**Radio-controlled tracked mini loader for culverts**

**Who needs it and why**
- Our crews clear sand from road culverts by hand, bent double. They need a low loader that drives in, digs, and carries each bucketful back to the mouth while the operator stands outside.
- We build our own field equipment and repair it at the roadside, so crews must be able to replace worn parts themselves.

**Size and mass**
- Passes an opening 1,100 mm wide and 700 mm high with the bucket down.
- At most 3,100 mm long and 1,000 kg empty, for our trailers.
- Ground clearance between the tracks at least 80 mm.

**Work**
- Payload 150 kg of wet sand.
- Empties over a rim 450 mm high, outside the culvert.
- At least 3.5 km/h on the level; climbs a 20% ramp loaded.
- Four hours on site at a mean draw of 2 kW. No exhaust gas in the culvert.

**Loads**
- Prying: 5 kN down on the bucket's edge.
- Turning on the spot, nose-heavy: 2.6 kN sideways at the front of one track.

**Environment and safety**
- Wet sand, spray, standing water to 100 mm.
- The operator sees the way ahead and the bucket from outside.
- A stop command or lost signal halts all motion without relying on software.
- A dead machine can be towed out, lashed and slung.
- Raised arms can be secured for service.

**Must fit**
- Our hydraulic attachments: ISO 16028 couplings, size 3/8.
- The bucket comes off without tools.

**Volume, cost and making**
- 60 a year. A mid-priced machine: cost matters, but less than a day lost on site.
- General machine-building shop with cutting, forming, machining, welding and coating; outside suppliers for castings, forgings, mouldings, heat treatment, hydraulics and electronics.

## Design

## What the culvert asks

I reckon with 850 kg of machine and 150 kg of sand, or 9.8 kN.

- **Ramp:** 9.8 × 0.196 for the slope, plus a tenth for rolling, is 2.9 kN.
- **Spot turn:** with friction of 0.6, 1,045 mm of track on the ground and 810 between tracks, each track needs 0.6 × 9.8 × 1,045 / (4 × 810) + 0.5 = 2.4 kN.
- **Energy:** 2 kW for 4 h is 8 kWh.
- **Prying:** 5 kN on the edge, 670 ahead of the bucket's hinge, is 3.35 kN m.

## Fitting it under 700 mm

| Choice | Taken | Alternative | Why it loses |
|---|---|---|---|
| Energy | Lithium iron phosphate, 51.2 V, 200 Ah, 95 kg | Lead-acid | 8 kWh at half discharge and 35 Wh/kg is about 460 kg |
| Sprocket | Raised, axis at 349 | At ground level, axis at 158 | The drive's 190 mm flange would hang to 63, below the clearance limit, and the motors would cut the belly from side to side |
| Arms | Between the tracks | Outside them | Each pivot is 66 wide: 990 + 132 = 1,122 |

Tank and lift cylinders fill the front bay. Behind the bulkhead come valves, motors and pump, with the electrics on a deck above. The battery sits in the tail as counterweight. With the centre of mass near the bulkhead, 692 behind the front idler, even 750 kg × 692 is 4.9 times the payload's 150 kg × 710 with the arms level.

## Tracks that keep running in sand

The track is a stock rubber one, 180 wide, with a 72 mm pitch and tooth windows down its middle. A single idler disc between the guide horns would run over those windows, so the front idler has two discs, 56 apart, outside the horns. They bear on whole rubber at 7,400 / (250 × 18) = 1.6 MPa, counting only the flat of their rims.

In reverse at peak torque the idler takes twice the track's pull, 7.0 kN. The recoil spring is therefore preloaded to (472 − 405) × 111 = 7.4 kN. A spring's tolerance can use up those 6%, so it must be ordered with 7.0 kN as its least force at 405 mm. It yields 40 mm when a stone goes through. A screw in series sets the track without changing that preload.

At full recoil, with half the loaded machine on one idler, each of its two bearings carries 6.4 kN. In a spot turn, 2.6 kN at the horns, 115 off the axle, adds 2.6 × 115 / 52 = 5.8 kN to one of them. With the preload and the same weight it then carries 9.0 kN. The rollers' 6205, a little narrower, would see 8.8 kN there against a static rating of 7.8, so the front idler has 6305 bearings on the same axle, rated 11.6. Flat-bar rails stiffen the frame's nose, and a screwed bridge behind the idler ties its two plates together.

## Force at each axis

| Axis | Needed | Available |
|---|---|---|
| Each track | Ramp 200 N m; spot turn 330 | 6.4 N m × 40 × 0.94 = 240 N m rated, 480 peak |
| Lift | 3.3 kN m | 2 × 31.4 kN × 138 mm = 8.7 kN m at the shortest lever, arms down |
| Tilt, prying with the floor level | 3.35 kN m | 33.6 kN × 141 mm = 4.7 kN m at 160 bar; holds 5.6 at the 190 bar port relief |
| Tilt, full dump | 0.5 kN m with the load stuck in | 33.6 kN × 48 mm = 1.6 kN m |

A 42 mm keyed cone carries each sprocket's hub. The six screws between hub and disc hold about 480 N m by friction, no more than the peak: their grade and preload must be worked out to give a margin, or dowels added. The reducer's own output bearings take the track's pull. The lift cylinders' 25 mm pins see 37 kN at port relief: 40 MPa in double shear. The wider tilt cylinder makes that 59 kN and 60 MPa on its own. Each lift pivot turns on a 30 mm pin in a bronze bush.

## A bucket that comes off by hand

Struck level with the notch in its back, the bucket holds 0.08 m³, about 150 kg of wet sand. A sloping ledge hooks over the hitch plate. Two spring-loaded pins lock the foot; lifted 30 mm and turned, their handles rest open. Side guides catch a hitch that arrives off centre. Bevelled bars between the hitch ears stop the dump before the linkage reaches dead centre.

## Materials and making at sixty a year

Sixty sets don't repay casting patterns or press tools, so most of the structure is cut plate that locates itself for welding.

| Pieces | Material | Process | What it asks of the shape |
|---|---|---|---|
| Cheeks, arms, lugs, track frames | S355, 6–20 mm | Laser, weld, paint | Notches and slots; pivots bored after welding |
| Bucket shell and sides | S355, 4–6 mm | Laser, bend, weld | Inside radius 8 on the shell |
| Cutting edge, corner shoes | Wear steel 450 HB | Laser; edge bevelled | Shoes screwed on |
| Box frame, tank | S235, 3–6 mm | Laser, bend, weld | Reliefs where lips meet |
| Lid and panels | DC01, 2–3 mm | Laser, bend, powder coat | M6 nuts set in the frame |
| Wheels, sprocket hubs | C45 | Turn | Same bearing seats in rollers and rear idlers |
| Sprockets | C45, 20 mm | Laser, induction-harden | Flat disc on a separate hub |
| Hinge pins, bushes | 42CrMo4; phosphor bronze | Turn; harden the pins | Grease way to the bush |
| Electrics deck | Aluminium 5052, 8 mm | Laser | Spreads the controllers' heat |
| Control-board hood | PA12 | Print | One grommet per lead |

Tracks, gear motors, cylinders, pump, valves, battery, controllers, radio and cameras are bought.

## Stopping without software

The stop button and the receiver's two stop relays lie in series in the supply of every brake, valve and contactor coil. Any one of them opens the contactor and lets the brakes and load-holding valves close. A knob on the tail releases the track brakes by cable for towing.

Rated current is 46 + 46 + 70 = 162 A, through a 200 A fuse. A filter fan keeps the electrics box above outside pressure. The arm tubes hide the bucket from the camera on the chassis, so a second one hangs ahead of them.

Hoses to the arms hang in slack loops behind the tubes. The tilt cylinder's upper elbow is turned toward the hose clamp, which gives its short hose an easier bend.

## Assembly and service

1. Weld and paint the chassis, arms, hitch and bucket.
2. Fit valves, rollers, tensioners, side plates, drives and sprockets, then lever on the tracks.
3. Fit tank and pump, then cylinders, arms and hitch on their pins; hook on the bucket and fit its latches.
4. Fit battery, deck, leads and hoses; close the covers.

The track is set from a hexagon under the sprocket. The tank has a hand hole and a drain. A steel channel stowed on the tail is pinned over one lift rod before anyone works under raised arms.

## Check against the brief

| Target | Verdict |
|---|---|
| Opening 1,100 × 700 | Met: 990 × 636 |
| Length 3,100 | Met: 2,800 over tow eyes and stowed prop |
| 1,000 kg empty | To be weighed: estimate 750 kg; summing the groups gives nearer 860, 10 kg over what I reckon with |
| Clearance 80 | Met: 100 under the cross tubes |
| 150 kg payload | Met on lift force and balance |
| Rim at 450 | Met on height: edge at 537. The floor then slopes only 35°; clean emptying to be tested |
| 3.5 km/h | Met: 75 rpm × 12 × 72 mm = 3.9 km/h |
| 20% ramp loaded | Met: 3.5 kN rated against 2.9 |
| 4 h, no exhaust | No exhaust: met, all electric. Four hours: not surely met. 80% of 10.2 kWh / 2 kW = 4.1 h with a new battery, and a loss of 3% to cold or age already misses it. Before release its maker must allow a deeper discharge, or a larger battery be fitted; a cold or aged one is to be tested |
| 5 kN on the edge | Met by the tilt cylinder. With the bucket rolled fully back, a 50 mm bore and 25 mm rod would open the port relief at 28 kN × 114 / 678 = 4.7 kN, even before the bucket's weight is taken off. So the cylinder has a 63 mm bore and 36 mm rod; with 0.5 kN m off for sand and about 0.2 for the bucket, it holds (39.9 × 0.114 − 0.7) / 0.678 = 5.7 kN at 190 bar, and with the floor level (5.6 − 0.7) / 0.67 = 7.3 kN. Its barrel stays 6 mm clear of the lugs at both ends of its travel. Weldments to be tested |
| 2.6 kN sideways | Met by the front idler's bearings: one sees 9.0 kN, and a 6305 is rated 11.6 static. For that the crews carry a second bearing size. The side plate's nose, estimated to move about 3 mm, is to be tested |
| Water to 100 | Box underside is at 130; the rollers' bearings stand partly under water, seals to be tested |
| View, stop, signal loss | Provided on the machine, to be tested; the operator's transmitter and screen are still to be chosen |
| Towing, lashing, slinging, arm prop | Provided: eyes at tail, nose and bulkhead, prop on the tail; their strength and the balance on the sling to be tested |
| ISO 16028 3/8; bucket without tools | Met: two 3/8 couplers at the right arm; two latches worked by hand |
| Field repair | Met for screwed shoes and pinned joints; missed for the main cutting edge, which is welded. Before release it must be screwed to a lip welded to the bucket's floor, which the model doesn't have yet. To be worked out are screws that hold the 5 kN and aren't worn away by the ground when the lowered bucket tips |
| 60 a year | Suited to cut-and-weld work |
| Mid-priced | Not costed: bought units and shop hours are to be priced before release |

Besides the changes due before release, two weak spots stay open: the shallow dump at full height, and a track-frame nose that flexes in hard turns. If sand sticks, the tilt linkage must dump further with the edge still above 450; if the nose stays bent or the track climbs off, the side plate must be thicker. The short tilt lever at full dump still gives three times the moment needed.

design.py (build123d, millimetres) builds the pieces and their assembly, and ends with product, the parts list, where each made piece names the folder of its shop programs. Its other words: bodies: what moves as one, the first standing still; joins: how the copies of a body hold; joints: a tree, each at 0 in the pose drawn; stops: copies that meet at the end of a range; loops: pins that close a linkage; couples: gears, screws, belts and cables; rolls: how it runs on the floor; springs: their two ends; cables: drawn only; order: each copy with the way it comes from, and how far; show: about six seconds of the product at work; along: threaded on before the wire is fixed; carries: the load of its use; yearly: how many are made in a year; spec: the ratings, loads, sizes and flows of such a product; drives: what moves each axis; tools: tool points with their payload. Part 1 of 4:

FILE: design.py
"""Radio-controlled low-profile tracked mini loader. x points to the rear; the left side is -y. Side views are sized as (x, z)."""
import functools
import math

from build123d import *


SIDES = (-1, 1)  # left, right; the right side mirrors the left

# Track: stock rubber track 180 x 72 x 42
TRACK_Y, TRACK_W, TRACK_LINKS = 405, 180, 42
CARCASS, CORD, LUG_H = 20, 15, 15
TRACK_SAG_R = 4500
HORN_H, HORN_GAP, HORN_T, TOOTH_HOLE = 22, 26, 14, 38
TRACK_T = CARCASS + LUG_H

# Wheels
FRONT_R, REAR_R, ROLLER_R = 125, 95, 55
FRONT, REAR = (0, TRACK_T + FRONT_R), (1045, TRACK_T + REAR_R)
ROLLERS = [(x, TRACK_T + ROLLER_R) for x in (277, 476, 659, 842)]
SPROCKET, TEETH, ROOT_R, TIP_R, TOOTH_PHASE = (874, 349), 12, 122.5, 140, 10
DISC_T, DISC_BORE, FLANGE_D, DISC_PCD, DISC_SCREWS = 20, 64, 104, 84, 6
PILOT_D = DISC_BORE - 0.1
LIGHTENING_D, LIGHTENING_R, LIGHTENING_N, LIGHTENING_PHASE = 48, 90, 8, 5
WHEEL_W, GROOVE_W, GROOVE_DEPTH = 108, 62, 24
REAR_DISH_D, REAR_DISH = 166, 14
IDLER_HUB_W, IDLER_GROOVE_W, IDLER_T, IDLER_CORNER_R = 79, 56, 13, 2  # the front idler's two discs straddle the guide horns
IDLER_SINK_D, IDLER_SINK, IDLER_THREAD, IDLER_DRILLED = 15, 8.6, 18, 22  # M8 in counterbores DIN 974
AXLE_D, BEARING_D, BEARING_W = 25, 52, 15  # ball bearing 6205-2RS
SEAT_D, SEAT_DEPTH, WHEEL_BORE = BEARING_D - 0.02, 20, 46  # N7 seat
IDLER_BEARING_D, IDLER_BEARING_W = 62, 17  # ball bearing 6305-2RS; in a spot turn one carries 9.0 kN, too much for a 6205
IDLER_SEAT = (IDLER_BEARING_D - 0.02, 22, 55)  # as above: seat, depth and the bore between
IDLER_BORE, IDLER_FLANGE_D, IDLER_PCD, IDLER_SHIELD_D = 74, 114, 94, 61
SHIELD_D, SHIELD_BOSS_D, SHIELD_BORE, SHIELD_T, SHIELD_L = 51, 32, 25.1, 3, 7.8  # each wheel floats 0.4, so its bearings are never pinched
AXLE_THREAD, AXLE_DRILLED = 26, 32
SHAFT_D, SHAFT_TAPER, KEY_W, KEY_H, KEY_L, KEY_SEAT = 42, 0.1, 10, 8, 45, 14.5
KEYWAY_TO = KEY_SEAT + KEY_H + 0.3
SPROCKET_HUB_W, HUB_THREAD, HUB_DRILLED = 60, 12, 15
HUB_WASHER_D, HUB_WASHER_T = 50, 10  # thick washer DIN 7349, which bridges the mouth of the hub's cone
HUB_NUT_AT, SHAFT_THREAD_L = SPROCKET_HUB_W / 2 + HUB_WASHER_T, 43
SPLIT_PIN_AT, SPLIT_PIN_D = HUB_NUT_AT + 23, 5

# Track frame
FRAME_GAP, INNER_T, OUTER_T = 114, 8, 6
INNER_Y, OUTER_Y = TRACK_Y - FRAME_GAP / 2, TRACK_Y + FRAME_GAP / 2
FRAME_NOSE, FRAME_TAIL = (24, 148, 88), (1045, 126, 64)
FRAME_PEAK, FRAME_HOLLOW = (548, 344, 30), (880, 470, -280)
INNER_PEAK = (690, 202, 40)
ABUTMENT_SCREWS = [(391, 168), (471, 168)]
CROSS_TUBES, CROSS_W, CROSS_H, CROSS_WALL, CROSS_R = (170, 567, 945), 80, 50, 4, 8

# Tensioner: a screw in series with a captive spring
# The bent yoke's legs are set on a gauge block to 0.5 a side before they are reamed, and shims set the idler's float
YOKE_T, YOKE_R, YOKE_W, YOKE_Z, YOKE_FRONT, YOKE_BACK = 10, 20, FRAME_GAP - 4, (120, 200), -28, 145
RAIL_X, RAIL_H, RAIL_T, RAIL_MITRE, RAIL_PLAY = (-30, 218), 40, 12, 50, 0.5
TOP_RAIL_END, TIE_RAIL_W = 368, 30
BRIDGE_X, BRIDGE_T, BRIDGE_SCREWS, BRIDGE_SCREW_IN = (168, 218), 10, (181, 205), 16
TENSION_Z, RECOIL, DRAW_BACK, TAKE_UP = 180, 40, 30, 20
ABUTMENT_FRONT, ABUTMENT_X, ABUTMENT_Z = 372, 717, (150, 230)
ABUTMENT_BACK = ABUTMENT_X + YOKE_T
YOKE_NUT_D, YOKE_NUT_L, YOKE_NUT_SPIGOT, YOKE_NUT_THREAD, YOKE_NUT_DRILLED = 36, 92, 13, 75, 84
SPRING_X, SPRING_SEAT_D, SPRING_SEAT_T, ROD_D, ROD_BODY_D = 302, 78, 10, 20, 45
SPRING_PILOT_D, SPRING_PILOT_L, SPRING_SEAT_FOOT_D, SPRING_SEAT_RIM, SPRING_SEAT_BORE = 53, 12, 50, 4, ROD_D + 0.5
SPRING_END, ROD_X = ABUTMENT_X - SPRING_SEAT_T, SPRING_X + SPRING_PILOT_L
HEAD_AF, HEAD_L, HEAD_THREAD, HEAD_DRILLED, HEAD_PIN_AT = 30, 150, 40, 49, 22
RECOIL_SPRING = dict(wire=16, outer=86, active_coils=17.5, free_length=472, fitted_length=SPRING_END - SPRING_X)
ROD_NOSE = ROD_X - YOKE_BACK - YOKE_NUT_L + ROD_D + 2 + TAKE_UP
ROD_BODY, ROD_TAIL = SPRING_END - SPRING_PILOT_L - ROD_X - RECOIL, RECOIL + SPRING_PILOT_L + SPRING_SEAT_T + YOKE_T + HEAD_THREAD - 4
NOSE_THREAD, TAIL_THREAD, ROD_PIN_AT = ROD_NOSE - SPRING_PILOT_L - 6, HEAD_THREAD + 2, ABUTMENT_BACK - ROD_X + HEAD_PIN_AT

# Track drive: planetary gear motor with a 130 H8 spigot and six M12 on a circle of 160
DRIVE_SPIGOT, DRIVE_PCD, DRIVE_FLANGE_T, DRIVE_RATIO, WELD_NUT_PILOT = 130, 160, 14, 40, 14.8
REDUCER_L, MOTOR_L, BRAKE_L, ENCODER_L = 90, 140, 38, 25
MOTOR_PLUG_R, BRAKE_D, ENCODER_D, PLUG_OFFSET = 54, 88, 58, 18

# Chassis
CHEEK_Y, CHEEK_T = 305, 10
INSIDE_Y = CHEEK_Y - CHEEK_T
FLOOR_Z, FLOOR_T, FLOOR_R, CHEEK_LAND = 150, 6, 8, 6
FLOOR_TOP = FLOOR_Z + FLOOR_T
BULKHEAD_X, BULKHEAD_T = 692, 6
CHEEK_EDGE = [(567, 522), (495, 426), (-14, 312), (-14, 210)]
CHEEK_TAIL = [(1720, 200), (1340, 240), (1280, 445)]
NOSE = [(57, FLOOR_Z), (-8, 215), (-8, 305), (92, 328)]
ACCESS_D, TOOLING_D = 38, 8
ARM_STOP_X, ARM_STOP_HEEL = (100, 140), (250, 300)
GUSSETS_Z, GUSSET_L, GUSSET_TOE, GUSSET_T = (396, 518), 85, 30, 8
TOW_EYE, TOW_HOLE, TOW_EYE_X, TOW_EYE_Y = (1782, 195), 24, (1620, 1745), INSIDE_Y - 5  # through the tail
EYE_BASE, EYE_OUT, EYE_R = 70, 36, 26
LASHING_EYES = [((NOSE[1][0], 257), 235), ((BULKHEAD_X, 513), 150)]  # on the nose to tie down, over the centre of mass to lift

# Rear box
BOX_Y, BOX_BOTTOM, BOX_TOP, BOX_STEP, BOX_TAIL, BOX_CHAMFER, BOX_RAKE = 475, 130, 556, 1012, 1762, 82, 33
PANEL_T, LID_T, GASKET_T, GASKET_FITTED = 2, 3, 2, 1.5
CLINCH_HOLE, RIVET_NUT_D, RIVET_NUT_HEAD = 8.7, 9, 13  # M6 nuts in the frame
FRAME_T, FRAME_LIP, FRAME_W, RELIEF = 4, 32, 36, 5
FRAME_Y, FRAME_X, FRAME_UNDER = BOX_Y - PANEL_T, BOX_TAIL - PANEL_T, BOX_TOP - FRAME_T
LID_Z = BOX_TOP + GASKET_FITTED
TRAY_X, POST_LEG = 1292, 42
SCREW_ROWS, SCREW_COLUMN, RAKE_INSET = (148, 343, 538), 1657, 22
CHAMFER_SCREW = 95  # along the chamfer
TAIL_COLUMN, TAIL_MIDDLE = 372, 125
RECESS_X, RECESS_Z, RECESS_DEPTH = (1203, 1630), (345, 515), 45
DISPLAY_AT, DISPLAY_SIZE, DISPLAY_CUTOUT, DISPLAY_SCREWS = (1314, 427), (205, 130), (170, 100), (188, 113)
SCREEN_AT, SCREEN_SIZE, BUTTONS_AT = (-14, -3), (100, 57), [(79, 30), (79, -20)]
LAMP_AT, KEY_AT, SOCKET_AT, SOCKET_SCREWS, SOCKET_HOLE = (1475, 465), (1475, 389), (1560, 421), 66, 34
SWITCH_HOLE = 22.5  # IEC 60947 panel hole for 22 mm devices
STOP_AT, ISOLATOR_AT, RELEASE_AT = (-150, 490), (150, 490), (0, 490)  # (y, z) on the tail
# A filter fan in the right side blows in past the battery and keeps the box above outside pressure; the air leaves past the motors, toward the oil tank.
# 130 m3/h and the skin carry off 60 W/K: 7 K at the mean loss of 400 W, 22 K with all drives at their rating
FAN_AT, FAN_FRAME, FAN_CUTOUT, FAN_SCREWS, FAN_DEPTH = (1480, 340), 255, 224, 240, 100
OUTLETS, OUTLET_FRAME, OUTLET_CUTOUT, OUTLET_SCREWS = [(s * 150, 240) for s in SIDES], 148, 125, 136
SEAL_W, SEAL_T, SEAL_FITTED = 20, 5, 3.5  # between a side panel and its cheek; lapped seams, reliefs and slots get seam sealer
PROP_SECTION, PROP_L, PROP_Z, PROP_BOLTS, PROP_PIN_AT, PROP_PIN_HOLE = (40, 50, 4), 220, 330, (-70, 70), 40, 8.2  # the arms' service prop, stowed on the tail
RECESS_Y = RECESS_DEPTH - BOX_Y

# Arms
LIFT, TILT = (607, 477), (-317, 170)
LIFT_RANGE, TILT_RANGE = (0, 55), (-90, 25)
ARM_Y, ARM_T = 260, 20
ARM_TIP, ARM_HOLLOW, ARM_ROOT = (*TILT, 42), (0, 232, -162), (*LIFT, 70)
ARM_OUTLINE = [ARM_TIP, ARM_HOLLOW, ARM_ROOT, (80, 545, 40), (-124, 485, 30)]
REAR_TUBE, FRONT_TUBE, TUBE_D, TUBE_WALL = (325, 505), (70, 504), 80, 10
LUG_T, EYE_W, LUG_GAP, LUG_R, LOBE_R = 10, 40, 46, 32, 14
SHIM_T = 2.5  # shim packs, chosen from 0 to 5 at assembly, take up what the weldments stray; the cylinders' eyes float
CLEVIS = LUG_GAP / 2 + LUG_T
PIN_D, PIN_PLAY = 25, 0.2  # lugs and ears are reamed H7 loose and welded on a mandrel, which keeps them in line within the play
PIVOT_D, PIVOT_PLAY = 30, 0.1  # ear and boss are bored H7 in one pass through the cheek's hole, after welding
PIN_L, PIVOT_L, PIN_SPIGOT_D, PIN_SPIGOT_L = 68, 73, 20, 10
FLAG_T, FLAG_R, FLAG_L = 6, 25, 40
TIP_HUB_D, TIP_BUSH_D, LIFT_HUB_D, LIFT_BUSH_D, BUSH_PRESS = 55, 32, 65, 38, 0.05
BOSS_T = INSIDE_Y - ARM_Y - LUG_GAP / 2
COUPLER_X, COUPLER_Z, COUPLERS_Y = 57, 566, (225, 182)
HOSE_D, CLAMP_Y, CLAMP_PITCH, CLAMP_H = 13, -90, 29, TUBE_D / 2 + 26

# Cylinders: eyes 25, ports G1/4; the ports and the stroke sensor's socket end at face, off the axis
LIFT_CYLINDER = dict(piston=50, face=36, rod=30, closed=375, stroke=215, length=330, ports=(62, 295))
TILT_CYLINDER = dict(piston=63, face=42.5, rod=36, closed=390, stroke=235, length=352, ports=(62, 320))  # holds 5 kN on the edge of the bucket rolled fully back
SENSOR_AT = 120  # the socket of the stroke sensor
LIFT_BASE, LIFT_EYE, LIFT_Y = (85, 195), (370, 450), 190
TILT_BASE, TILT_EYE = (-16, 555), (-381, 297)
ELBOW_H, LONG_ELBOW_H, ELBOW_REACH = 20, 42, 45
TILT_ELBOW_TURN = 35  # the tilt cylinder's upper elbow is locked pointing toward the hose clamp, so that its hose flexes on 4 diameters or more

# Bucket and hitch; s runs up the bucket's back from the heel, n away from it
HEEL, BACK_LEAN, BACK_L = (-407, 53), 25, 312
BUCKET_Y, BUCKET_Z, BUCKET_SIDE_T, SHELL_T, SHELL_R, STRIP_T, SHOE_T = 475, 3, 6, 4, 8, 5, 8
SHELL_Y, HEEL_FOOT = BUCKET_Y - BUCKET_SIDE_T, (HEEL[0] - HEEL[1] + BUCKET_Z, BUCKET_Z)
SIDE_TIP, SIDE_CROWN_R, STRIP_FOOT, STRIP_S = (-944, BUCKET_Z + 16, 16), 22, -843, 262
NOTCH_TOP, NOTCH_BOTTOM, NOTCH_DEPTH = 270, 215, 32
EDGE_X, EDGE_W, EDGE_T, EDGE_LAND, EDGE_BEVEL = -987, 120, 10, 2, 25
EDGE_SECTION = [(0, 0), (EDGE_W, 0), (EDGE_W, EDGE_T), ((EDGE_T - EDGE_LAND) / math.tan(math.radians(EDGE_BEVEL)), EDGE_T), (0, EDGE_LAND)]
SHOE_SCREWS = [(-922, 38), (-877, 39), (-870, 82)]
LEDGE_S, LEDGE_W, LEDGE_T = 247, 50, 10
FOOT_S, FOOT_T, FOOT_W, FOOT_Y, FOOT_SLOT = 12, 8, 78, 215, 26
TONGUE_Y, TONGUE_NECK, TONGUE_L, TONGUE_ANGLE = 110, 6, 45, 35
FLARE_S, FLARE_W, FLARE_T, FLARE_ANGLE, FLARE_PLAY = (40, 200), 55, 8, 25, 2  # side guides that catch a hitch 25 off centre
HITCH_Y, HITCH_T = 305, 10
HITCH_S = (FOOT_S + FOOT_T + 2, LEDGE_S - HITCH_T)
DUMP_STOP_L, DUMP_STOP_T, DUMP_STOP_BEVEL, DUMP_STOP_REACH = 90, 25, 33, 48  # a flat bar, and how far along the arm its toe lands
LATCH_Y, LATCH_N, LATCH_D, LATCH_LIFT, LATCH_L, LATCH_BEND, LATCH_HANDLE, LATCH_POINT = 170, 55, 16, 30, 170, 24, 50, 4
GUIDE_HOLE, FOOT_HOLE = 17, 18
LOW_RIB_S, RIB_S, RIB_N, RIB_T = 28, 138, 93, 10
REST_W, REST_T, REST_LIFT, REST_NOTCH = 36, 8, 25, 3
SLEEVE_D, SLEEVE_FLANGE_D, SLEEVE_FLANGE_T, SLEEVE_BORE, CROSS_PIN_D = 22, 32, 14, 16.2, 5
SLEEVE_S = LOW_RIB_S + RIB_T
SLEEVE_L = RIB_S - SLEEVE_S - LATCH_LIFT
LATCH_SPRING = dict(wire=2.5, outer=29, active_coils=12, free_length=115, fitted_length=RIB_S - SLEEVE_S - SLEEVE_FLANGE_T)

# Oil supply
TANK_X, TANK_Z, TANK_Y, TANK_T, TANK_LID_T, TANK_FOOT = (250, 540), (166, 345), 122, 3, 6, 26
TANK_SCREWS = [(x, s * (TANK_Y + 19)) for s in SIDES for x in (TANK_X[0] + 30, TANK_X[1] - 30)]
FILTER_AT, FILTER_HOLE, FILTER_SCREWS, BREATHER_AT = (470, -65), 62, 88, (480, 55)
SUCTION_Z, TANK_BOSS_D, TANK_BOSS_L, TANK_BOSS_PILOT = 200, 48, 18, 38
TANK_PORTS = [((TANK_X[1], 0, SUCTION_Z), (1, 0, 0)), ((470, 60, TANK_Z[0]), (0, 0, -1)), ((TANK_X[0], 0, 300), (-1, 0, 0))]  # suction, drain, level glass
PORT_D, PORT_SEAT_D, PORT_SEAT_L, PORT_SEAT_ANGLE = 27, 29.4, 3.1, 15  # ISO 6149-1 M27 x 2
PORT_SEAT_END = PORT_SEAT_D - 2 * PORT_SEAT_L * math.tan(math.radians(PORT_SEAT_ANGLE))
HAND_HOLE_AT, HAND_HOLE, COVER_D, COVER_PCD, COVER_GASKET_FITTED = (335, 0), 120, 164, 142, 1.6
VALVE_Z, VALVE_SIZE, VALVE_SCREWS = 395, (62, 410, 70), [(y, z) for y in (-125, 125) for z in (-22, 22)]
VALVE_PORTS, PORT_L = dict(lift=(-190, -155, 155, 190), tilt=(-20, -55), spare=(90, 55), tank=(-90,)), 28
PUMP_AT, PUMP_AXIS_H, PUMP_FEET, MOUNT_H = (1130, 0), 88, [(x, y) for x in (-90, 90) for y in (40, 210)], 20
PUMP_Z = FLOOR_TOP + MOUNT_H + PUMP_AXIS_H

# Electrics
BATTERY_AT, BATTERY_SIZE, BATTERY_SCREWS = 1525, (380, 470, 300), [(x, y) for y in (-260, 260) for x in (-150, 150)]
BATTERY_RAIL_W, BATTERY_RAIL_T, PAD_T, PAD_FITTED = 40, 10, 2, 1.6
BATTERY_Z = BOX_BOTTOM + FRAME_T + BATTERY_RAIL_T + PAD_FITTED
DECK_X, DECK_Y, DECK_Z, DECK_T, DECK_SLOT, DECK_SLOT_R = (790, 1290), 250, 432, 8, (80, 124), 12
DECK_TOP = DECK_Z + DECK_T
DECK_BARS, BAR_LEG, BAR_T, DECK_SCREW_Y = (790, 1240), 30, 5, 240
DECK_SCREWS = [(x + 17, s * DECK_SCREW_Y) for x in DECK_BARS for s in SIDES]
CONTROLLERS, CONTROLLER_SCREWS, TERMINAL_H = [(930, -165, 0), (930, 165, 0), (1195, 165, 180)], (172, 110), 56
CONTROLLER_TERMINALS = dict(plus=(55, 22), minus=(55, -22), motor=(-56, 0), encoder=(-25, 35), bus=(5, 0))
DECK_UNITS = dict(  # place, size, distance of its two screws, plugs
    receiver=((812, 0), (36, 100, 28), 116, [(0, y) for y in range(-40, 41, 16)]), converter=((975, 0), (90, 100, 32), 116, [(-28, 30), (-28, -30), (28, 30), (28, -30)]),
    contactor=((1165, 20), (58, 58, 48), 76, [(16, 14), (-16, 14), (0, -16)]), fuse=((1245, 10), (36, 120, 30), 136, [(0, -42), (0, 42)]),
    fuse_block=((1050, 0), (48, 150, 34), 166, [(0, -55), (0, 55), (0, 20), (0, -15)]), feed_fuse=((1210, 30), (20, 44, 22), 60, [(0, 13), (0, -13)]))
BUS_X, BUS_SIZE, BUS_POSTS, BUS_TAPS, POST_H = 1092, (20, 160, 6), (-68, 68), (-42, -14, 14, 42), 25
BOARD_AT, BOARD_SIZE, BOARD_T, BOARD_SCREWS, STANDOFF_L = (1192, -160), (170, 130), 1.6, [(x, y) for x in (-79, 0, 79) for y in (-59, 59)], 16
BOARD_Z = DECK_Z + STANDOFF_L
BOARD_PLUGS = dict(supply=(-62, 52), stop=(-42, 52), radio_stop=(-22, 52), valves=(70, 20), contactor=(20, 52), left_brake=(40, 52), right_brake=(60, 52),
                   drives=(-62, -54), radio=(-42, -54), sensors=(-20, -54), display=(20, -54), battery=(40, -54), lamp=(60, -54), fan=(-74, 0),
                   left_lift=(-74, 20), right_lift=(72, -14), tilt=(-74, -20))
THICK_LEADS, THICK_D, THIN_D, GROMMET_WALL = ("supply", "stop", "radio_stop", "valves"), 8, 5, 3
HOOD_ROOM, HOOD_T, HOOD_RIM, HOOD_SCREWS = (BOARD_SIZE[0] + 4, BOARD_SIZE[1] + 4, 35), 3, 6, (80, 160)
HOOD_TOP = DECK_TOP + HOOD_ROOM[2] + HOOD_T
BULKHEAD_LEADS = dict(camera=(205, 450), arm_camera=(-100, 465), tilt=(-65, 465), left_lift=(-246, 340), right_lift=(246, 340))  # (y, z)

# Antennas and camera
ANTENNA_Y, ANTENNA_Z, ANTENNA_L, ANTENNA_LEAN = 100, 525, 95, 31
CAMERA_AT, CAMERA_SIZE, CAMERA_SCREWS, BRACKET_T = (597, 590), (46, 44, 48), [(597, 578), (597, 602)], 6
CAMERA_HOLES = [(x - CAMERA_AT[0], z - CAMERA_AT[1]) for x, z in CAMERA_SCREWS]
BRACKET_SCREWS = [(645, 516), (674, 516)]
BRACKET_OUTLINE = [(545, 545), (622, 535), (630, 503), (687, 503), (687, 532), (640, 560), (631, 595), (616, 622), (570, 636), (563, 592)]
ARM_CAMERA_AT, ROOF_W = (-35, -160), 56  # (x, y) of a second camera, ahead of the arm tubes, that looks over the bucket

CENTRE_DEPTH = 3
EDGE_BREAK = 0.3  # on the cut edges of plates and covers that a hand meets
PITCH = {3: 0.5, 4: 0.7, 5: 0.8, 6: 1, 8: 1.25, 10: 1.5, 12: 1.75, 20: 2.5}
CLEAR = {3: 3.4, 4: 4.5, 5: 5.5, 6: 6.6, 8: 9, 10: 11, 12: 13.5}
LOW = (Align.CENTER, Align.CENTER, Align.MIN)
HIGH = (Align.CENTER, Align.CENTER, Align.MAX)
X, Y, Z = Vector(1, 0, 0), Vector(0, 1, 0), Vector(0, 0, 1)


def polar(centre, r, angle):
    return centre[0] + r * math.cos(math.radians(angle)), centre[1] + r * math.sin(math.radians(angle))


def heading(a, b):
    return math.degrees(math.atan2(b[1] - a[1], b[0] - a[0]))


def tangent(a, b):
    """The direction from the centre of circle a (x, y, r) to where a taut line leaves it for circle b."""
    return heading(a, b) - 90 - math.degrees(math.asin((b[2] - a[2]) / math.dist(a[:2], b[:2])))


def on_back(s, n=0):
    """(x, z) of a point s up the bucket's back and n behind it."""
    return polar(polar(HEEL, s, 90 + BACK_LEAN), n, BACK_LEAN)


def rake(z, inset=0):
    """(x, z) on the box's raked front edge, or inset behind it."""
    return BOX_STEP + (BOX_TOP - z) * math.tan(math.radians(BOX_RAKE)) + inset, z


def box_corner(inset=0):
    """Both ends of the right rear chamfer in plan, inset from the skin."""
    slip = inset * math.tan(math.radians(22.5))
    return (BOX_TAIL - BOX_CHAMFER - slip, BOX_Y - inset), (BOX_TAIL - inset, BOX_Y - BOX_CHAMFER - slip)


def both_sides(half):
    """A plan outline from its right half, which runs from front to rear."""
    return [(x, -y) for x, y in half] + half[::-1]


def grid(width, height, centre=(0, 0)):
    return [(centre[0] + i * width / 2, centre[1] + j * height / 2) for i in SIDES for j in SIDES]


def ring_of(count, diameter, centre=(0, 0), phase=0):
    return [polar(centre, diameter / 2, phase + 360 * k / count) for k in range(count)]


TOP_SCREWS = [rake(SCREW_ROWS[2], RAKE_INSET), (1348, SCREW_ROWS[2])]
BOTTOM_SCREWS = [rake(SCREW_ROWS[0], RAKE_INSET), (1480, SCREW_ROWS[0])]
STRUT_SCREW = rake(SCREW_ROWS[1], RAKE_INSET)
PANEL_SCREWS = [*TOP_SCREWS, *BOTTOM_SCREWS, STRUT_SCREW, *[(SCREW_COLUMN, z) for z in SCREW_ROWS]]
TAIL_SCREWS = [(s * y, z) for s in SIDES for y, rows in ((TAIL_COLUMN, SCREW_ROWS), (TAIL_MIDDLE, SCREW_ROWS[::2])) for z in rows]
LID_SCREWS = [(714, 0)] + [(x, s * y) for s in SIDES for x, y in ((714, 280), (1038, 280), (1038, 452), (1348, 452), (1655, 452), (1740, 372), (1740, 125))]
OUTLET_HOLES = [c for outlet in OUTLETS for c in grid(OUTLET_SCREWS, OUTLET_SCREWS, outlet)]
COVER_SCREWS = ring_of(6, COVER_PCD, HAND_HOLE_AT, 30)
# Each pin: place, y of the lug's face that its flag lies on, the way that face looks, and where the flag points
PINS = [*[(TILT, s * (ARM_Y + CLEVIS), s, -90) for s in SIDES], *[(LIFT_BASE, s * (LIFT_Y - CLEVIS), -s, 135) for s in SIDES],
        *[(LIFT_EYE, s * (LIFT_Y - CLEVIS), -s, 0) for s in SIDES], (TILT_BASE, -CLEVIS, -1, -30), (TILT_EYE, -CLEVIS, -1, -90)]
PIVOTS = [(LIFT, s * (ARM_Y - CLEVIS), -s, -90) for s in SIDES]
FLAG_SCREW = {at: polar(at, FLAG_L, angle) for at, _, _, angle in PINS + PIVOTS}


# ---------------------------------------------------------------- sketch and feature helpers

def wrap(*nodes):
    """The face inside a taut line that runs anticlockwise round corners (x, y) and circles (x, y, r); a negative r is a hollow."""
    nodes = [(*n, 0)[:3] for n in nodes]
    runs = [tangent(a, b) for a, b in zip(nodes, nodes[1:] + nodes[:1])]
    edges = []
    for k, node in enumerate(nodes):
        before, after, following = runs[k - 1], runs[k], nodes[(k + 1) % len(nodes)]
        if node[2]:
            turn = (after - before) % 360 - 360 * (node[2] < 0)
            edges.append(Edge.make_three_point_arc(*[polar(node, node[2], before + turn * f) for f in (0, 0.5, 1)]))
        edges.append(Edge.make_line(polar(node, node[2], after), polar(following, following[2], after)))
    return Face(Wire(edges))


def folded(points, t, r):
    """The section of a sheet t thick that lies on the left of a line through points, with inside bend radius r."""
    ways = [heading(a, b) for a, b in zip(points, points[1:])]
    turns = [0, *[(b - a + 180) % 360 - 180 for a, b in zip(ways, ways[1:])], 0]
    ways = ways[:1] + ways
    near, far = [], []
    for point, way, turn in zip(points, ways, turns):
        if not turn:
            near.append(point)
            far.append(polar(point, t, way + 90))
            continue
        radius = r + t if turn > 0 else -r
        centre = polar(point, radius / math.cos(math.radians(turn / 2)), way + 90 + turn / 2)
        near.append((*centre, radius))
        far.append((*centre, t - radius))
    return wrap(*near, *far[::-1])


def flange(a, b, angle, leg, t, r):
    """A bend and its leg on the edge a-b of a sheet that lies left of it, z = 0 to t. leg: its length, or its corners (along the edge, out from the bend)."""
    a, b = Vector(*a), Vector(*b)
    along, length = (b - a).normalized(), (b - a).length
    hinge = Axis(a + Z * (t + r if angle > 0 else -r), -along if angle > 0 else along)
    corners = leg if isinstance(leg, list) else [(0, 0), (length, 0), (length, leg), (0, leg)]
    flat = Face(Wire.make_polygon([a + along * u + along.cross(Z) * v for u, v in corners]))
    bend = Solid.revolve(Face(Wire.make_polygon([a, b, b + Z * t, a + Z * t])), abs(angle), hinge)
    return bend.fuse(Solid.extrude(flat, Z * t).rotate(hinge, abs(angle)))


def holes(d, *spots):
    """Round holes in the sketch that is being drawn."""
    with Locations(*spots):
        Circle(d / 2, mode=Mode.SUBTRACT)


def bore(d, depth, way, *spots):
    """Holes into the part that is being built, from spots along way."""
    with Locations(*[Location(Plane(spot, z_dir=way)) for spot in spots]):
        Cylinder(d / 2, depth, align=LOW, mode=Mode.SUBTRACT)


def boss(d, length, way, *spots):
    with Locations(*[Location(Plane(spot, z_dir=way)) for spot in spots]):
        Cylinder(d / 2, length, align=LOW)


def blind_thread(d, core, thread, drilled, way, *spots):
    """Tapped blind holes that end in the drill's point."""
    bore(d, thread, way, *spots)
    bore(core, drilled, way, *spots)
    with Locations(*[Location(Plane(Vector(spot) + way * drilled, z_dir=way)) for spot in spots]):
        Cone(core / 2, 0, core / 2 * math.tan(math.radians(20)), align=LOW, mode=Mode.SUBTRACT)


def turned(*corners):
    """The half section to revolve about z, through (diameter, z) or (diameter, z, chamfer)."""
    points = [Vector(c[0] / 2, 0, c[1]) for c in corners]
    line = []
    for k, (point, corner) in enumerate(zip(points, corners)):
        neighbours = (points[k - 1], points[(k + 1) % len(points)])
        line += [point + (n - point).normalized() * corner[2] for n in neighbours] if len(corner) > 2 else [point]
    return Face(Wire.make_polygon(line))


def centre_hole(z):
    """Corners of the 60 degree hole that the tailstock stands in."""
    return (2 * CENTRE_DEPTH * math.tan(math.radians(30)), z), (0, z - CENTRE_DEPTH)


def ring_section(outer, inner, z0, z1, lead_in=0.5):
    return turned((inner, z0, lead_in), (outer, z0, lead_in), (outer, z1, lead_in), (inner, z1, lead_in))


def hexagon(across_flats, z0, z1):
    with Locations((0, 0, z0)):
        add(Solid.extrude(Face(Wire.make_polygon(ring_of(6, across_flats / math.cos(math.pi / 6)))), Z * (z1 - z0)))


# ---------------------------------------------------------------- chassis

def make_cheek():
    under = FLOOR_Z - CHEEK_LAND
    with BuildPart() as part:
        with BuildSketch():
            add(wrap((52, under), (TRAY_X - 20, under), (TRAY_X - 10, BOX_BOTTOM + FRAME_T), (CHEEK_TAIL[0][0], BOX_BOTTOM + FRAME_T), *CHEEK_TAIL,
                     (BOX_STEP + 58, FRAME_UNDER), (BULKHEAD_X, FRAME_UNDER), *CHEEK_EDGE))
            with Locations(*[(x, under) for x in CROSS_TUBES]):
                Rectangle(CROSS_W + 0.4, 2 * CHEEK_LAND, mode=Mode.SUBTRACT)  # notches that locate the cross tubes
            holes(ACCESS_D, LIFT)
            holes(DRIVE_SPIGOT, SPROCKET)
            holes(TOOLING_D, *ring_of(6, DRIVE_PCD, SPROCKET))  # hold it down while the seat is milled; the drive's flange covers them
            holes(WELD_NUT_PILOT, *ring_of(6, DRIVE_PCD, SPROCKET, 30))
        extrude(amount=CHEEK_T)
    return part.part


def make_floor():
    """Belly plate, folded up into the nose."""
    with BuildPart() as part:
        with BuildSketch(Plane.XZ):
            add(folded([*NOSE[::-1], (TRAY_X, FLOOR_Z)], FLOOR_T, FLOOR_R))
        extrude(amount=INSIDE_Y, both=True)
        bore(6, FLOOR_T, Z, *[(x, y, FLOOR_Z) for x, y in TANK_SCREWS])
        bore(CLEAR[8], FLOOR_T, Z, *[(PUMP_AT[0] + x, PUMP_AT[1] + y, FLOOR_Z) for x, y in PUMP_FEET])
        bore(25, FLOOR_T, Z, *[(BULKHEAD_X - 50, s * LIFT_Y, FLOOR_Z) for s in SIDES])  # drains of the open arm bay
        bore(TANK_BOSS_D + 8, FLOOR_T, Z, (*TANK_PORTS[1][0][:2], FLOOR_Z))  # for the tank's drain
    return part.part


def make_bulkhead():
    """Drawn as (y, z)."""
    with BuildPart() as part:
        with BuildSketch():
            add(wrap((-INSIDE_Y, FLOOR_TOP), (INSIDE_Y, FLOOR_TOP), (INSIDE_Y, FRAME_UNDER), (-INSIDE_Y, FRAME_UNDER)))
            holes(24, *[(y, VALVE_Z) for ports in VALVE_PORTS.values() for y in ports])  # the valve block's ports
            holes(CLEAR[8], *[(y, VALVE_Z + z) for y, z in VALVE_SCREWS])
            holes(CLEAR[10], *[(s * ANTENNA_Y, ANTENNA_Z) for s in SIDES])
            holes(36, (0, SUCTION_Z))
            holes(12, *BULKHEAD_LEADS.values())
            with Locations(*OUTLETS):
                RectangleRounded(OUTLET_CUTOUT, OUTLET_CUTOUT, 6, mode=Mode.SUBTRACT)
            holes(5, *OUTLET_HOLES)
        extrude(amount=BULKHEAD_T)
    return part.part


def make_cross_tube():
    with BuildPart() as part:
        with BuildSketch():
            RectangleRounded(CROSS_W, CROSS_H, CROSS_R)
            RectangleRounded(CROSS_W - 2 * CROSS_WALL, CROSS_H - 2 * CROSS_WALL, CROSS_R - CROSS_WALL, mode=Mode.SUBTRACT)
        extrude(amount=INNER_Y - INNER_T, both=True)
    return part.part


def make_pivot_ear():
    with BuildPart() as part:
        with BuildSketch():
            add(wrap((BULKHEAD_X, 395), (BULKHEAD_X, 545), (*LIFT, 56)))
            holes(PIVOT_D, LIFT)
            holes(8, FLAG_SCREW[LIFT], *BRACKET_SCREWS)
        extrude(amount=LUG_T)
    return part.part


def make_pivot_gusset():
    """Behind the bulkhead; it leads a pivot ear's load into the cheek."""
    with BuildPart() as part:
        extrude(wrap((0, 0), (GUSSET_L, 0), (GUSSET_L, GUSSET_TOE), (GUSSET_TOE, GUSSET_L), (0, GUSSET_L)), amount=GUSSET_T)
    return part.part


def make_pivot_boss():
    with BuildPart() as part:
        revolve(ring_section(LIFT_HUB_D, PIVOT_D, 0, BOSS_T, 1), Axis.Z)
    return part.part


def make_base_lug():
    """Spans from the nose's slope to past the first cross tube."""
    slope, end = heading(*NOSE[:2]), CROSS_TUBES[0] + CROSS_W / 2 + 5
    on_nose = [polar(polar(NOSE[0], FLOOR_T, slope - 90), along, slope) for along in (50, 10)]
    with BuildPart() as part:
        with BuildSketch():
            add(wrap(*on_nose, (NOSE[0][0] + 11, FLOOR_TOP), (end, FLOOR_TOP), (end, FLOOR_TOP + 12), (LIFT_BASE[0] + 54, LIFT_BASE[1] + 8, -20), (*LIFT_BASE, LUG_R), (*FLAG_SCREW[LIFT_BASE], LOBE_R)))
            holes(PIN_D, LIFT_BASE)
            holes(8, FLAG_SCREW[LIFT_BASE])
        extrude(amount=LUG_T)
    return part.part


def make_arm_stop():
    """The lowered arm's underside lies on its top."""
    way = tangent(ARM_HOLLOW, ARM_ROOT)
    x0, z0 = polar(ARM_ROOT, ARM_ROOT[2], way)
    top = [(x, z0 + (x - x0) * math.tan(math.radians(way + 90))) for x in ARM_STOP_X[::-1]]
    with BuildPart() as part:
        extrude(wrap((ARM_STOP_X[0], FLOOR_TOP), (ARM_STOP_HEEL[0], FLOOR_TOP), ARM_STOP_HEEL, *top), amount=LUG_T)
    return part.part


def make_deck_bar():
    with BuildPart() as part:
        with BuildSketch():
            Rectangle(BAR_LEG, BAR_T, align=Align.MIN)
            Rectangle(BAR_T, BAR_LEG, align=Align.MIN)
        extrude(amount=INSIDE_Y, both=True)
        bore(5, BAR_T, Y, *[(DECK_SCREWS[0][0] - DECK_BARS[0], 0, s * DECK_SCREW_Y) for s in SIDES])
    return part.part


def make_tow_eye():
    """Stands on the tray against a cheek, and reaches over the tray's lip."""
    (front, lip), foot, low, high = TOW_EYE_X, BOX_BOTTOM + FRAME_T, TOW_EYE[1] - TOW_HOLE, TOW_EYE[1] + TOW_HOLE
    with BuildPart() as part:
        with BuildSketch():
            add(wrap((front, foot), (lip, foot), (lip + 8, low - 8, -8), (*TOW_EYE, TOW_HOLE), (CHEEK_TAIL[0][0], high), (front, low)))
            holes(TOW_HOLE, TOW_EYE)
        extrude(amount=LUG_T)
    return part.part


def make_lashing_eye():
    with BuildPart() as part:
        with BuildSketch():
            add(wrap((0, -EYE_BASE / 2), (0, EYE_BASE / 2), (-EYE_OUT, 0, EYE_R)))
            holes(TOW_HOLE, (-EYE_OUT, 0))
        extrude(amount=LUG_T)
    return part.part


def make_arm_prop():
    """For work under the raised arms it is pinned over a lift cylinder's rod, between gland and eye."""
    width, height, wall = PROP_SECTION
    with BuildPart() as part:
        with BuildSketch():
            Rectangle(width, height, align=(Align.CENTER, Align.MIN))
            with Locations((0, wall)):
                Rectangle(width - 2 * wall, height, align=(Align.CENTER, Align.MIN), mode=Mode.SUBTRACT)
        extrude(amount=PROP_L / 2, both=True)
        bore(CLEAR[6], wall, Y, *[(0, 0, z) for z in PROP_BOLTS])
        bore(PROP_PIN_HOLE, width, X, (-width / 2, PROP_PIN_AT, 0))
    return part.part


# ---------------------------------------------------------------- box frame and covers

BEND = 2 * FRAME_T  # outside radius of the frame's bends
SIDE_LIP_END, TAIL_LIP_END = box_corner(PANEL_T)[0][0] - POST_LEG - RELIEF, box_corner(PANEL_T)[1][1] - POST_LEG - RELIEF


def frame_rear():
    """The right rear of tray and top frame in plan: lips end in reliefs, and the corner post stands between them."""
    deep, (side, tail) = BEND + RELIEF, box_corner(PANEL_T + 1)
    return [(SIDE_LIP_END, FRAME_Y - BEND), (SIDE_LIP_END, FRAME_Y - deep), (SIDE_LIP_END + RELIEF, FRAME_Y - deep), (SIDE_LIP_END + RELIEF, side[1]), side, tail,
            (tail[0], TAIL_LIP_END + RELIEF), (FRAME_X - deep, TAIL_LIP_END + RELIEF), (FRAME_X - deep, TAIL_LIP_END), (FRAME_X - BEND, TAIL_LIP_END)]


def frame_lips(front, angle):
    """Side and tail lips for the panel screws; the side lips follow the raked front."""
    leg, length = FRAME_LIP - BEND, SIDE_LIP_END - front
    lean = -math.copysign(leg * math.tan(math.radians(BOX_RAKE)), angle)
    add(flange((front, BEND - FRAME_Y), (SIDE_LIP_END, BEND - FRAME_Y), angle, [(0, 0), (length, 0), (length, leg), (lean, leg)], FRAME_T, FRAME_T))
    add(flange((SIDE_LIP_END, FRAME_Y - BEND), (front, FRAME_Y - BEND), angle, [(0, 0), (length, 0), (length - lean, leg), (0, leg)], FRAME_T, FRAME_T))
    add(flange((FRAME_X - BEND, -TAIL_LIP_END), (FRAME_X - BEND, TAIL_LIP_END), angle, leg, FRAME_T, FRAME_T))


def lip_holes(spots, z0):
    for s in SIDES:
        bore(CLINCH_HOLE, FRAME_T, Y * -s, *[(x, s * FRAME_Y, z - z0) for x, z in spots])
    bore(CLINCH_HOLE, FRAME_T, -X, *[(FRAME_X, s * TAIL_MIDDLE, spots[0][1] - z0) for s in SIDES])


def make_tray():
    sill = INSIDE_Y - 2 * RELIEF
    with BuildPart() as part:
        with BuildSketch():
            add(wrap(*both_sides([(TRAY_X + BEND, sill), (TRAY_X + BEND + RELIEF, sill), (TRAY_X + BEND + RELIEF, sill + RELIEF), (TRAY_X, sill + RELIEF),
                                  (TRAY_X, FRAME_Y - BEND), *frame_rear()])))
        extrude(amount=FRAME_T)
        frame_lips(TRAY_X, 90)
        add(flange((TRAY_X + BEND, sill), (TRAY_X + BEND, -sill), 90, FRAME_LIP - FRAME_T, FRAME_T, FRAME_T))
        lip_holes(BOTTOM_SCREWS, BOX_BOTTOM)
    return part.part


def hatch():
    """The opening under the lid."""
    side, tail = box_corner(FRAME_W + PANEL_T)
    return wrap(*both_sides([(BULKHEAD_X + FRAME_W + 4, CHEEK_Y - FRAME_W - 6), (BOX_STEP + FRAME_W + 10, CHEEK_Y - FRAME_W - 6), (BOX_STEP + FRAME_W + 10, side[1]), side, tail]))


def make_top_frame():
    front = rake(BOX_TOP - BEND, 6)[0]
    with BuildPart() as part:
        with BuildSketch():
            add(wrap(*both_sides([(BULKHEAD_X, CHEEK_Y), (front, CHEEK_Y), (front, FRAME_Y - BEND), *frame_rear()])))
            add(hatch(), mode=Mode.SUBTRACT)
            holes(RIVET_NUT_D, *LID_SCREWS)
        extrude(amount=FRAME_T)
        frame_lips(front, -90)
        lip_holes(TOP_SCREWS, FRAME_UNDER)
    return part.part


def chamfer_screw(s, inset=0):
    """(x, y) of the screws on a rear chamfer."""
    x, y = polar(polar(box_corner()[0], CHAMFER_SCREW, -45), -inset, 45)
    return x, s * y


def make_corner_post():
    """The right post, about its mid height; turned over, it is the left one."""
    side, tail = box_corner(PANEL_T)
    rows = [z - SCREW_ROWS[1] for z in SCREW_ROWS]
    with BuildPart() as part:
        with BuildSketch():
            add(folded([(tail[0], tail[1] - POST_LEG), tail, side, (side[0] - POST_LEG, side[1])], FRAME_T, FRAME_T))
        extrude(amount=FRAME_UNDER - SCREW_ROWS[1], both=True)
        bore(CLINCH_HOLE, FRAME_T, -Y, *[(SCREW_COLUMN, FRAME_Y, z) for z in rows])
        bore(CLINCH_HOLE, FRAME_T, -X, *[(FRAME_X, TAIL_COLUMN, z) for z in rows])
        bore(CLINCH_HOLE, FRAME_T, -(X + Y).normalized(), *[(*chamfer_screw(1, PANEL_T), z) for z in rows])
    return part.part


def make_strut():
    low, high = BOX_BOTTOM + FRAME_LIP, BOX_TOP - FRAME_LIP
    with BuildPart() as part:
        with BuildSketch():
            add(wrap(rake(low, 8), rake(low, 44), rake(high, 44), rake(high, 8)))
            holes(CLINCH_HOLE, STRUT_SCREW)
        extrude(amount=FRAME_T)
    return part.part


def side_panel(s):
    """A side with its raked front and rear chamfer folded inward."""
    setback = 2 * PANEL_T * math.tan(math.radians(22.5))
    rear, inset = BOX_TAIL - BOX_CHAMFER - setback, 2 * PANEL_T / math.cos(math.radians(BOX_RAKE))
    top, foot = rake(BOX_TOP + 1, inset), rake(BOX_BOTTOM, inset)
    along = Vector(*foot) - Vector(*top)
    with BuildPart() as part:
        with BuildSketch():
            add(wrap(foot, (rear, foot[1]), (rear, top[1]), top))
            holes(CLEAR[6], *PANEL_SCREWS)
            if s < 0:
                with Locations((sum(RECESS_X) / 2, sum(RECESS_Z) / 2)):
                    RectangleRounded(RECESS_X[1] - RECESS_X[0], RECESS_Z[1] - RECESS_Z[0], 3, mode=Mode.SUBTRACT)
            else:
                with Locations(FAN_AT):
                    RectangleRounded(FAN_CUTOUT, FAN_CUTOUT, 3, mode=Mode.SUBTRACT)
                holes(CLEAR[4], *grid(FAN_SCREWS, FAN_SCREWS, FAN_AT))
        extrude(amount=PANEL_T)
        add(flange(top, tuple(Vector(*top) + along)[:2], 90 * s, BOX_Y - CHEEK_Y - 2 * PANEL_T - SEAL_FITTED, PANEL_T, PANEL_T))
        add(flange((rear, foot[1]), (rear, top[1]), 45 * s, BOX_CHAMFER * math.sqrt(2) - setback - 1, PANEL_T, PANEL_T))
        x, y = chamfer_screw(1)
        bore(CLEAR[6], PANEL_T, Vector(-1, 0, s).normalized(), *[(x, z, s * (BOX_Y - y) + PANEL_T * (s < 0)) for z in SCREW_ROWS])
    return part.part


def make_left_panel():
    return side_panel(-1)


def make_right_panel():
    return side_panel(1)


def make_tail_panel():
    """Drawn as (y, z)."""
    half = BOX_Y - BOX_CHAMFER - 1
    with BuildPart() as part:
        with BuildSketch():
            add(wrap((-half, BOX_BOTTOM), (half, BOX_BOTTOM), (half, BOX_TOP + 1), (-half, BOX_TOP + 1)))
            holes(CLEAR[6], *TAIL_SCREWS)
            holes(SWITCH_HOLE, STOP_AT, ISOLATOR_AT, RELEASE_AT)
            holes(CLINCH_HOLE, *[(y, PROP_Z) for y in PROP_BOLTS])
            with Locations(*[(s * TOW_EYE_Y, TOW_EYE[1]) for s in SIDES]):
                RectangleRounded(LUG_T + 4, 2 * TOW_HOLE + 4, 2, mode=Mode.SUBTRACT)
        extrude(amount=PANEL_T)
    return part.part


def make_cheek_seal():
    """The edge of a side panel's raked front presses into it."""
    low, high = FLOOR_Z - 4, FRAME_UNDER - 2
    with BuildPart() as part:
        extrude(wrap(rake(low, -4), rake(low, SEAL_W - 4), rake(high, SEAL_W - 4), rake(high, -4)), amount=SEAL_T)
    return part.part

def make_recess():
    """The pan behind the left panel's window, drawn as (x, z), its walls toward the window."""
    (x0, x1), (z0, z1), r = RECESS_X, RECESS_Z, PANEL_T
    corners = [(x0 + r, z0 + r), (x1 - r, z0 + r), (x1 - r, z1 - r), (x0 + r, z1 - r)]
    with BuildPart() as part:
        with BuildSketch():
            add(wrap(*corners))
            with Locations(DISPLAY_AT):
                RectangleRounded(*DISPLAY_CUTOUT, 3, mode=Mode.SUBTRACT)
            holes(CLEAR[4], *grid(*DISPLAY_SCREWS, DISPLAY_AT))
            holes(SWITCH_HOLE, KEY_AT, LAMP_AT)
            holes(SOCKET_HOLE, SOCKET_AT)
            holes(CLEAR[4], *[(SOCKET_AT[0] + s * SOCKET_SCREWS / 2, SOCKET_AT[1]) for s in SIDES])
        extrude(amount=PANEL_T)
        for a, b in zip(corners, corners[1:] + corners[:1]):
            length, leg = math.dist(a, b), RECESS_DEPTH - PANEL_T - r
            add(flange(a, b, 90, [(0, 0), (length, 0), (length + 1.5, 2), (length + 1.5, leg), (-1.5, leg), (-1.5, 2)], PANEL_T, r))
    return part.part


def lid_outline(inset=0):
    return wrap(*both_sides([(BULKHEAD_X + inset, CHEEK_Y - inset), (BOX_STEP + inset, CHEEK_Y - inset), (BOX_STEP + inset, BOX_Y - inset), *box_corner(inset)]))


def make_lid():
    with BuildPart() as part:
        with BuildSketch() as plan:
            add(lid_outline())
            fillet(plan.vertices(), 4)
            holes(CLEAR[6], *LID_SCREWS)
        extrude(amount=LID_T)
    return part.part


def make_lid_gasket():
    """Rings each rivet nut, whose head stops the lid at a quarter's squeeze."""
    with BuildPart() as part:
        with BuildSketch():
            add(lid_outline(12))
            add(hatch(), mode=Mode.SUBTRACT)
            holes(RIVET_NUT_HEAD + 0.5, *LID_SCREWS)
        extrude(amount=GASKET_T)
    return part.part


# ---------------------------------------------------------------- track frames

def make_inner_plate():
    with BuildPart() as part:
        with BuildSketch():
            add(wrap(FRAME_NOSE, FRAME_TAIL, FRAME_HOLLOW, INNER_PEAK))
            holes(CLEAR[12], *ROLLERS, REAR)
            holes(10, *[(x, FLOOR_Z - CROSS_H / 2) for x in CROSS_TUBES])  # vents of the cross tubes
        extrude(amount=INNER_T)
    return part.part


def make_side_plate():
    with BuildPart() as part:
        with BuildSketch():
            add(wrap(FRAME_NOSE, FRAME_TAIL, FRAME_HOLLOW, FRAME_PEAK, (6, 249), (4, 234)))
            holes(CLEAR[12], *ROLLERS, REAR)
            with Locations(REAR):
                Rectangle(FRAME_TAIL[2], CLEAR[12], align=(Align.MIN, Align.CENTER), mode=Mode.SUBTRACT)  # the rear axle's slot
            holes(CLEAR[10], *ABUTMENT_SCREWS)
        extrude(amount=OUTER_T)
    return part.part


def yoke_rail(rear):
    """Flat bar that lies flat on its plate, clear of the idler's discs, and stiffens the plate's nose. The yoke slides on its edge at y = 0."""
    front = RAIL_X[0]
    with BuildPart() as part:
        with BuildSketch():
            add(wrap((front, 0), (rear, 0), (rear, RAIL_H), (front + RAIL_H * math.tan(math.radians(RAIL_MITRE)), RAIL_H)))
        extrude(amount=RAIL_T / 2, both=True)
    return part.part


def make_yoke_rail():
    return yoke_rail(RAIL_X[1])


def make_top_rail():
    """On the side plate; it runs on beside the spring, to the abutment."""
    return yoke_rail(TOP_RAIL_END)


def make_tie_rail():
    """Drawn in plan, its welded edge on y = 0. It is square beside the idler, and widens behind it to take the bridge."""
    (front, rear), step, r = RAIL_X, BRIDGE_X[0], RAIL_T / 2
    with BuildPart() as part:
        with BuildSketch():
            add(wrap((front, 0), (rear, 0), (rear, TIE_RAIL_W), (step, TIE_RAIL_W), (step - r, RAIL_T + r, -r), (front, RAIL_T)))
            holes(10, *[(x, BRIDGE_SCREW_IN) for x in BRIDGE_SCREWS])
        extrude(amount=RAIL_T / 2, both=True)
    return part.part


def make_frame_bridge():
    """Drawn in plan from the side plate. It ties that plate's top rail to the inner plate, close behind the front idler."""
    with BuildPart() as part:
        with BuildSketch():
            with Locations((BRIDGE_X[0], RAIL_T)):
                Rectangle(BRIDGE_X[1] - BRIDGE_X[0], FRAME_GAP - RAIL_T - 1, align=Align.MIN)
            holes(CLEAR[10], *[(x, FRAME_GAP - BRIDGE_SCREW_IN) for x in BRIDGE_SCREWS])
        extrude(amount=BRIDGE_T / 2, both=True)
    return part.part


def u_bar(front, back, width, z):
    """Flat bar, bent to a U that opens forward."""
    with BuildSketch(Plane.XY.offset(z[0])) as section:
        add(folded([(front, -width / 2), (back, -width / 2), (back, width / 2), (front, width / 2)], YOKE_T, YOKE_R))
    return Solid.extrude(section.sketch.face(), Z * (z[1] - z[0]))


def make_abutment():
    with BuildPart() as part:
        add(u_bar(ABUTMENT_FRONT, ABUTMENT_BACK, FRAME_GAP, ABUTMENT_Z))
        bore(ROD_D + 2, YOKE_T, X, (ABUTMENT_X, 0, TENSION_Z))
        bore(10, FRAME_GAP, Y, *[(x, -FRAME_GAP / 2, z) for x, z in ABUTMENT_SCREWS])
    return part.part


def make_yoke():
    with BuildPart() as part:
        add(u_bar(YOKE_FRONT, YOKE_BACK, YOKE_W, YOKE_Z))
        bore(ROD_D + 0.3, YOKE_T, -X, (YOKE_BACK, 0, TENSION_Z))
        bore(AXLE_D, YOKE_W, Y, (FRONT[0], -YOKE_W / 2, FRONT[1]))
    return part.part


def make_yoke_nut():
    with BuildPart() as part:
        revolve(turned((0, -YOKE_NUT_SPIGOT), (ROD_D, -YOKE_NUT_SPIGOT, 1), (ROD_D, 0), (YOKE_NUT_D, 0), (YOKE_NUT_D, YOKE_NUT_L, 1), (0, YOKE_NUT_L)), Axis.Z)
        blind_thread(ROD_D, ROD_D - PITCH[ROD_D], YOKE_NUT_THREAD, YOKE_NUT_DRILLED, -Z, (0, 0, YOKE_NUT_L))
    return part.part


def make_tension_rod():
    """Its body guides the spring and ends the recoil. Turned by its head, it screws the yoke TAKE_UP forward or DRAW_BACK back; the spring's friction on its seat keeps the setting."""
    end = ROD_BODY + ROD_TAIL
    tip = [(d, -z) for d, z in centre_hole(ROD_NOSE)][::-1]
    with BuildPart() as part:
        revolve(turned(*tip, (ROD_D, -ROD_NOSE, 2), (ROD_D, 0), (ROD_BODY_D, 0, 1), (ROD_BODY_D, ROD_BODY, 1), (ROD_D, ROD_BODY), (ROD_D, end, 2), *centre_hole(end)), Axis.Z)
        bore(CROSS_PIN_D, ROD_D, Y, (0, -ROD_D / 2, ROD_PIN_AT))
    return part.part


def make_tension_head():
    """Screwed and pinned to the rod. It ends under the sprocket, where a ratchet reaches it over the dip in the side plate."""
    with BuildPart() as part:
        hexagon(HEAD_AF, 0, HEAD_L)
        blind_thread(ROD_D, ROD_D - PITCH[ROD_D], HEAD_THREAD, HEAD_DRILLED, Z, (0, 0, 0))
        bore(CROSS_PIN_D, HEAD_AF, Y, (0, -HEAD_AF / 2, HEAD_PIN_AT))
    return part.part


def make_spring_seat():
    """Its pilot centres the spring, clear of the rollers' treads. Its back is coned, to lie between the abutment's bends."""
    with BuildPart() as part:
        revolve(turned((SPRING_SEAT_BORE, -SPRING_SEAT_T), (SPRING_SEAT_FOOT_D, -SPRING_SEAT_T), (SPRING_SEAT_D, -SPRING_SEAT_RIM), (SPRING_SEAT_D, 0),
                       (SPRING_PILOT_D, 0), (SPRING_PILOT_D, SPRING_PILOT_L, 1.5), (SPRING_SEAT_BORE, SPRING_PILOT_L)), Axis.Z)
    return part.part


def coil(wire, outer, fitted_length, **_):
    with BuildPart() as part:
        with BuildSketch():
            Circle(outer / 2)
            Circle(outer / 2 - wire, mode=Mode.SUBTRACT)
        extrude(amount=fitted_length)
    return part.part


def make_recoil_spring():
    return coil(**RECOIL_SPRING)


# ---------------------------------------------------------------- wheels

def bearing_seats(width, seat=(SEAT_D, SEAT_DEPTH, WHEEL_BORE)):
    """The inside of a hub, from +z to -z: a seat at each end and the bore between."""
    half, (d, depth, between) = width / 2, seat
    return [(d, half, 1), (d, half - depth), (between, half - depth), (between, depth - half), (d, depth - half), (d, -half, 1)]


def treads(r):
    """Two treads, with a groove between them for the track's guide horns."""
    d, root = 2 * r, 2 * (r - GROOVE_DEPTH)
    return [(d, -WHEEL_W / 2, 2), (d, -GROOVE_W / 2), (root, -GROOVE_W / 2), (root, GROOVE_W / 2), (d, GROOVE_W / 2), (d, WHEEL_W / 2, 2)]


def make_roller():
    with BuildPart() as part:
        revolve(turned(*treads(ROLLER_R), *bearing_seats(WHEEL_W)), Axis.Z)
    return part.part


def make_rear_idler():
    half = WHEEL_W / 2
    with BuildPart() as part:
        revolve(turned(*treads(REAR_R), (REAR_DISH_D, half, 1), (REAR_DISH_D, half - REAR_DISH), *bearing_seats(WHEEL_W - 2 * REAR_DISH),
                       (REAR_DISH_D, REAR_DISH - half), (REAR_DISH_D, -half, 1)), Axis.Z)
    return part.part


def make_front_idler():
    """One of the wheel's two discs; its turned rim runs on the track's roller path, outside the guide horns."""
    screws = ring_of(DISC_SCREWS, IDLER_PCD)
    with BuildPart() as part:
        revolve(turned((IDLER_BORE, 0, 1), (2 * FRONT_R, 0), (2 * FRONT_R, IDLER_T), (IDLER_BORE, IDLER_T, 0.5)), Axis.Z)
        fillet(part.edges().filter_by(GeomType.CIRCLE).group_by(SortBy.RADIUS)[-1], IDLER_CORNER_R)
        bore(LIGHTENING_D, IDLER_T, Z, *[(x, y, 0) for x, y in ring_of(LIGHTENING_N, 2 * LIGHTENING_R)])
        bore(CLEAR[8], IDLER_T, Z, *[(x, y, 0) for x, y in screws])
        bore(IDLER_SINK_D, IDLER_SINK, -Z, *[(x, y, IDLER_T) for x, y in screws])
    return part.part


def make_idler_hub():
    """A disc sits on each pilot; the collar between them sets the groove."""
    half, face, pilot = IDLER_HUB_W / 2, IDLER_GROOVE_W / 2, IDLER_BORE - 0.1
    with BuildPart() as part:
        revolve(turned((pilot, -half, 1), (pilot, -face), (IDLER_FLANGE_D, -face, 1), (IDLER_FLANGE_D, face, 1), (pilot, face), (pilot, half, 1), *bearing_seats(IDLER_HUB_W, IDLER_SEAT)), Axis.Z)
        for s in SIDES:
            blind_thread(8, 6.8, IDLER_THREAD, IDLER_DRILLED, Z * -s, *[(x, y, s * face) for x, y in ring_of(DISC_SCREWS, IDLER_PCD)])
    return part.part


def make_axle():
    half = FRAME_GAP / 2
    with BuildPart() as part:
        revolve(turned((0, -half), (AXLE_D, -half, 1), (AXLE_D, half, 1), (0, half)), Axis.Z)
        for s in SIDES:
            blind_thread(12, 10.2, AXLE_THREAD, AXLE_DRILLED, Z * -s, (0, 0, s * half))
    return part.part


def make_idler_axle():
    half = YOKE_W / 2 - 0.5
    with BuildPart() as part:
        revolve(turned((0, -half), (AXLE_D, -half, 1), (AXLE_D, half, 1), *centre_hole(half)), Axis.Z)
    return part.part


def shield(length, d=SHIELD_D):
    """Spaces a bearing's inner ring from the frame; its disc keeps sand off the seal."""
    with BuildPart() as part:
        revolve(turned((SHIELD_BORE, 0, 0.5), (SHIELD_BOSS_D, 0), (SHIELD_BOSS_D, 1), (d, 1), (d, 1 + SHIELD_T), (SHIELD_BOSS_D, 1 + SHIELD_T),
                       (SHIELD_BOSS_D, length), (SHIELD_BORE, length, 0.5)), Axis.Z)
    return part.part


def make_dirt_shield():
    return shield(SHIELD_L)


def make_long_shield():
    return shield(SHIELD_L + REAR_DISH)
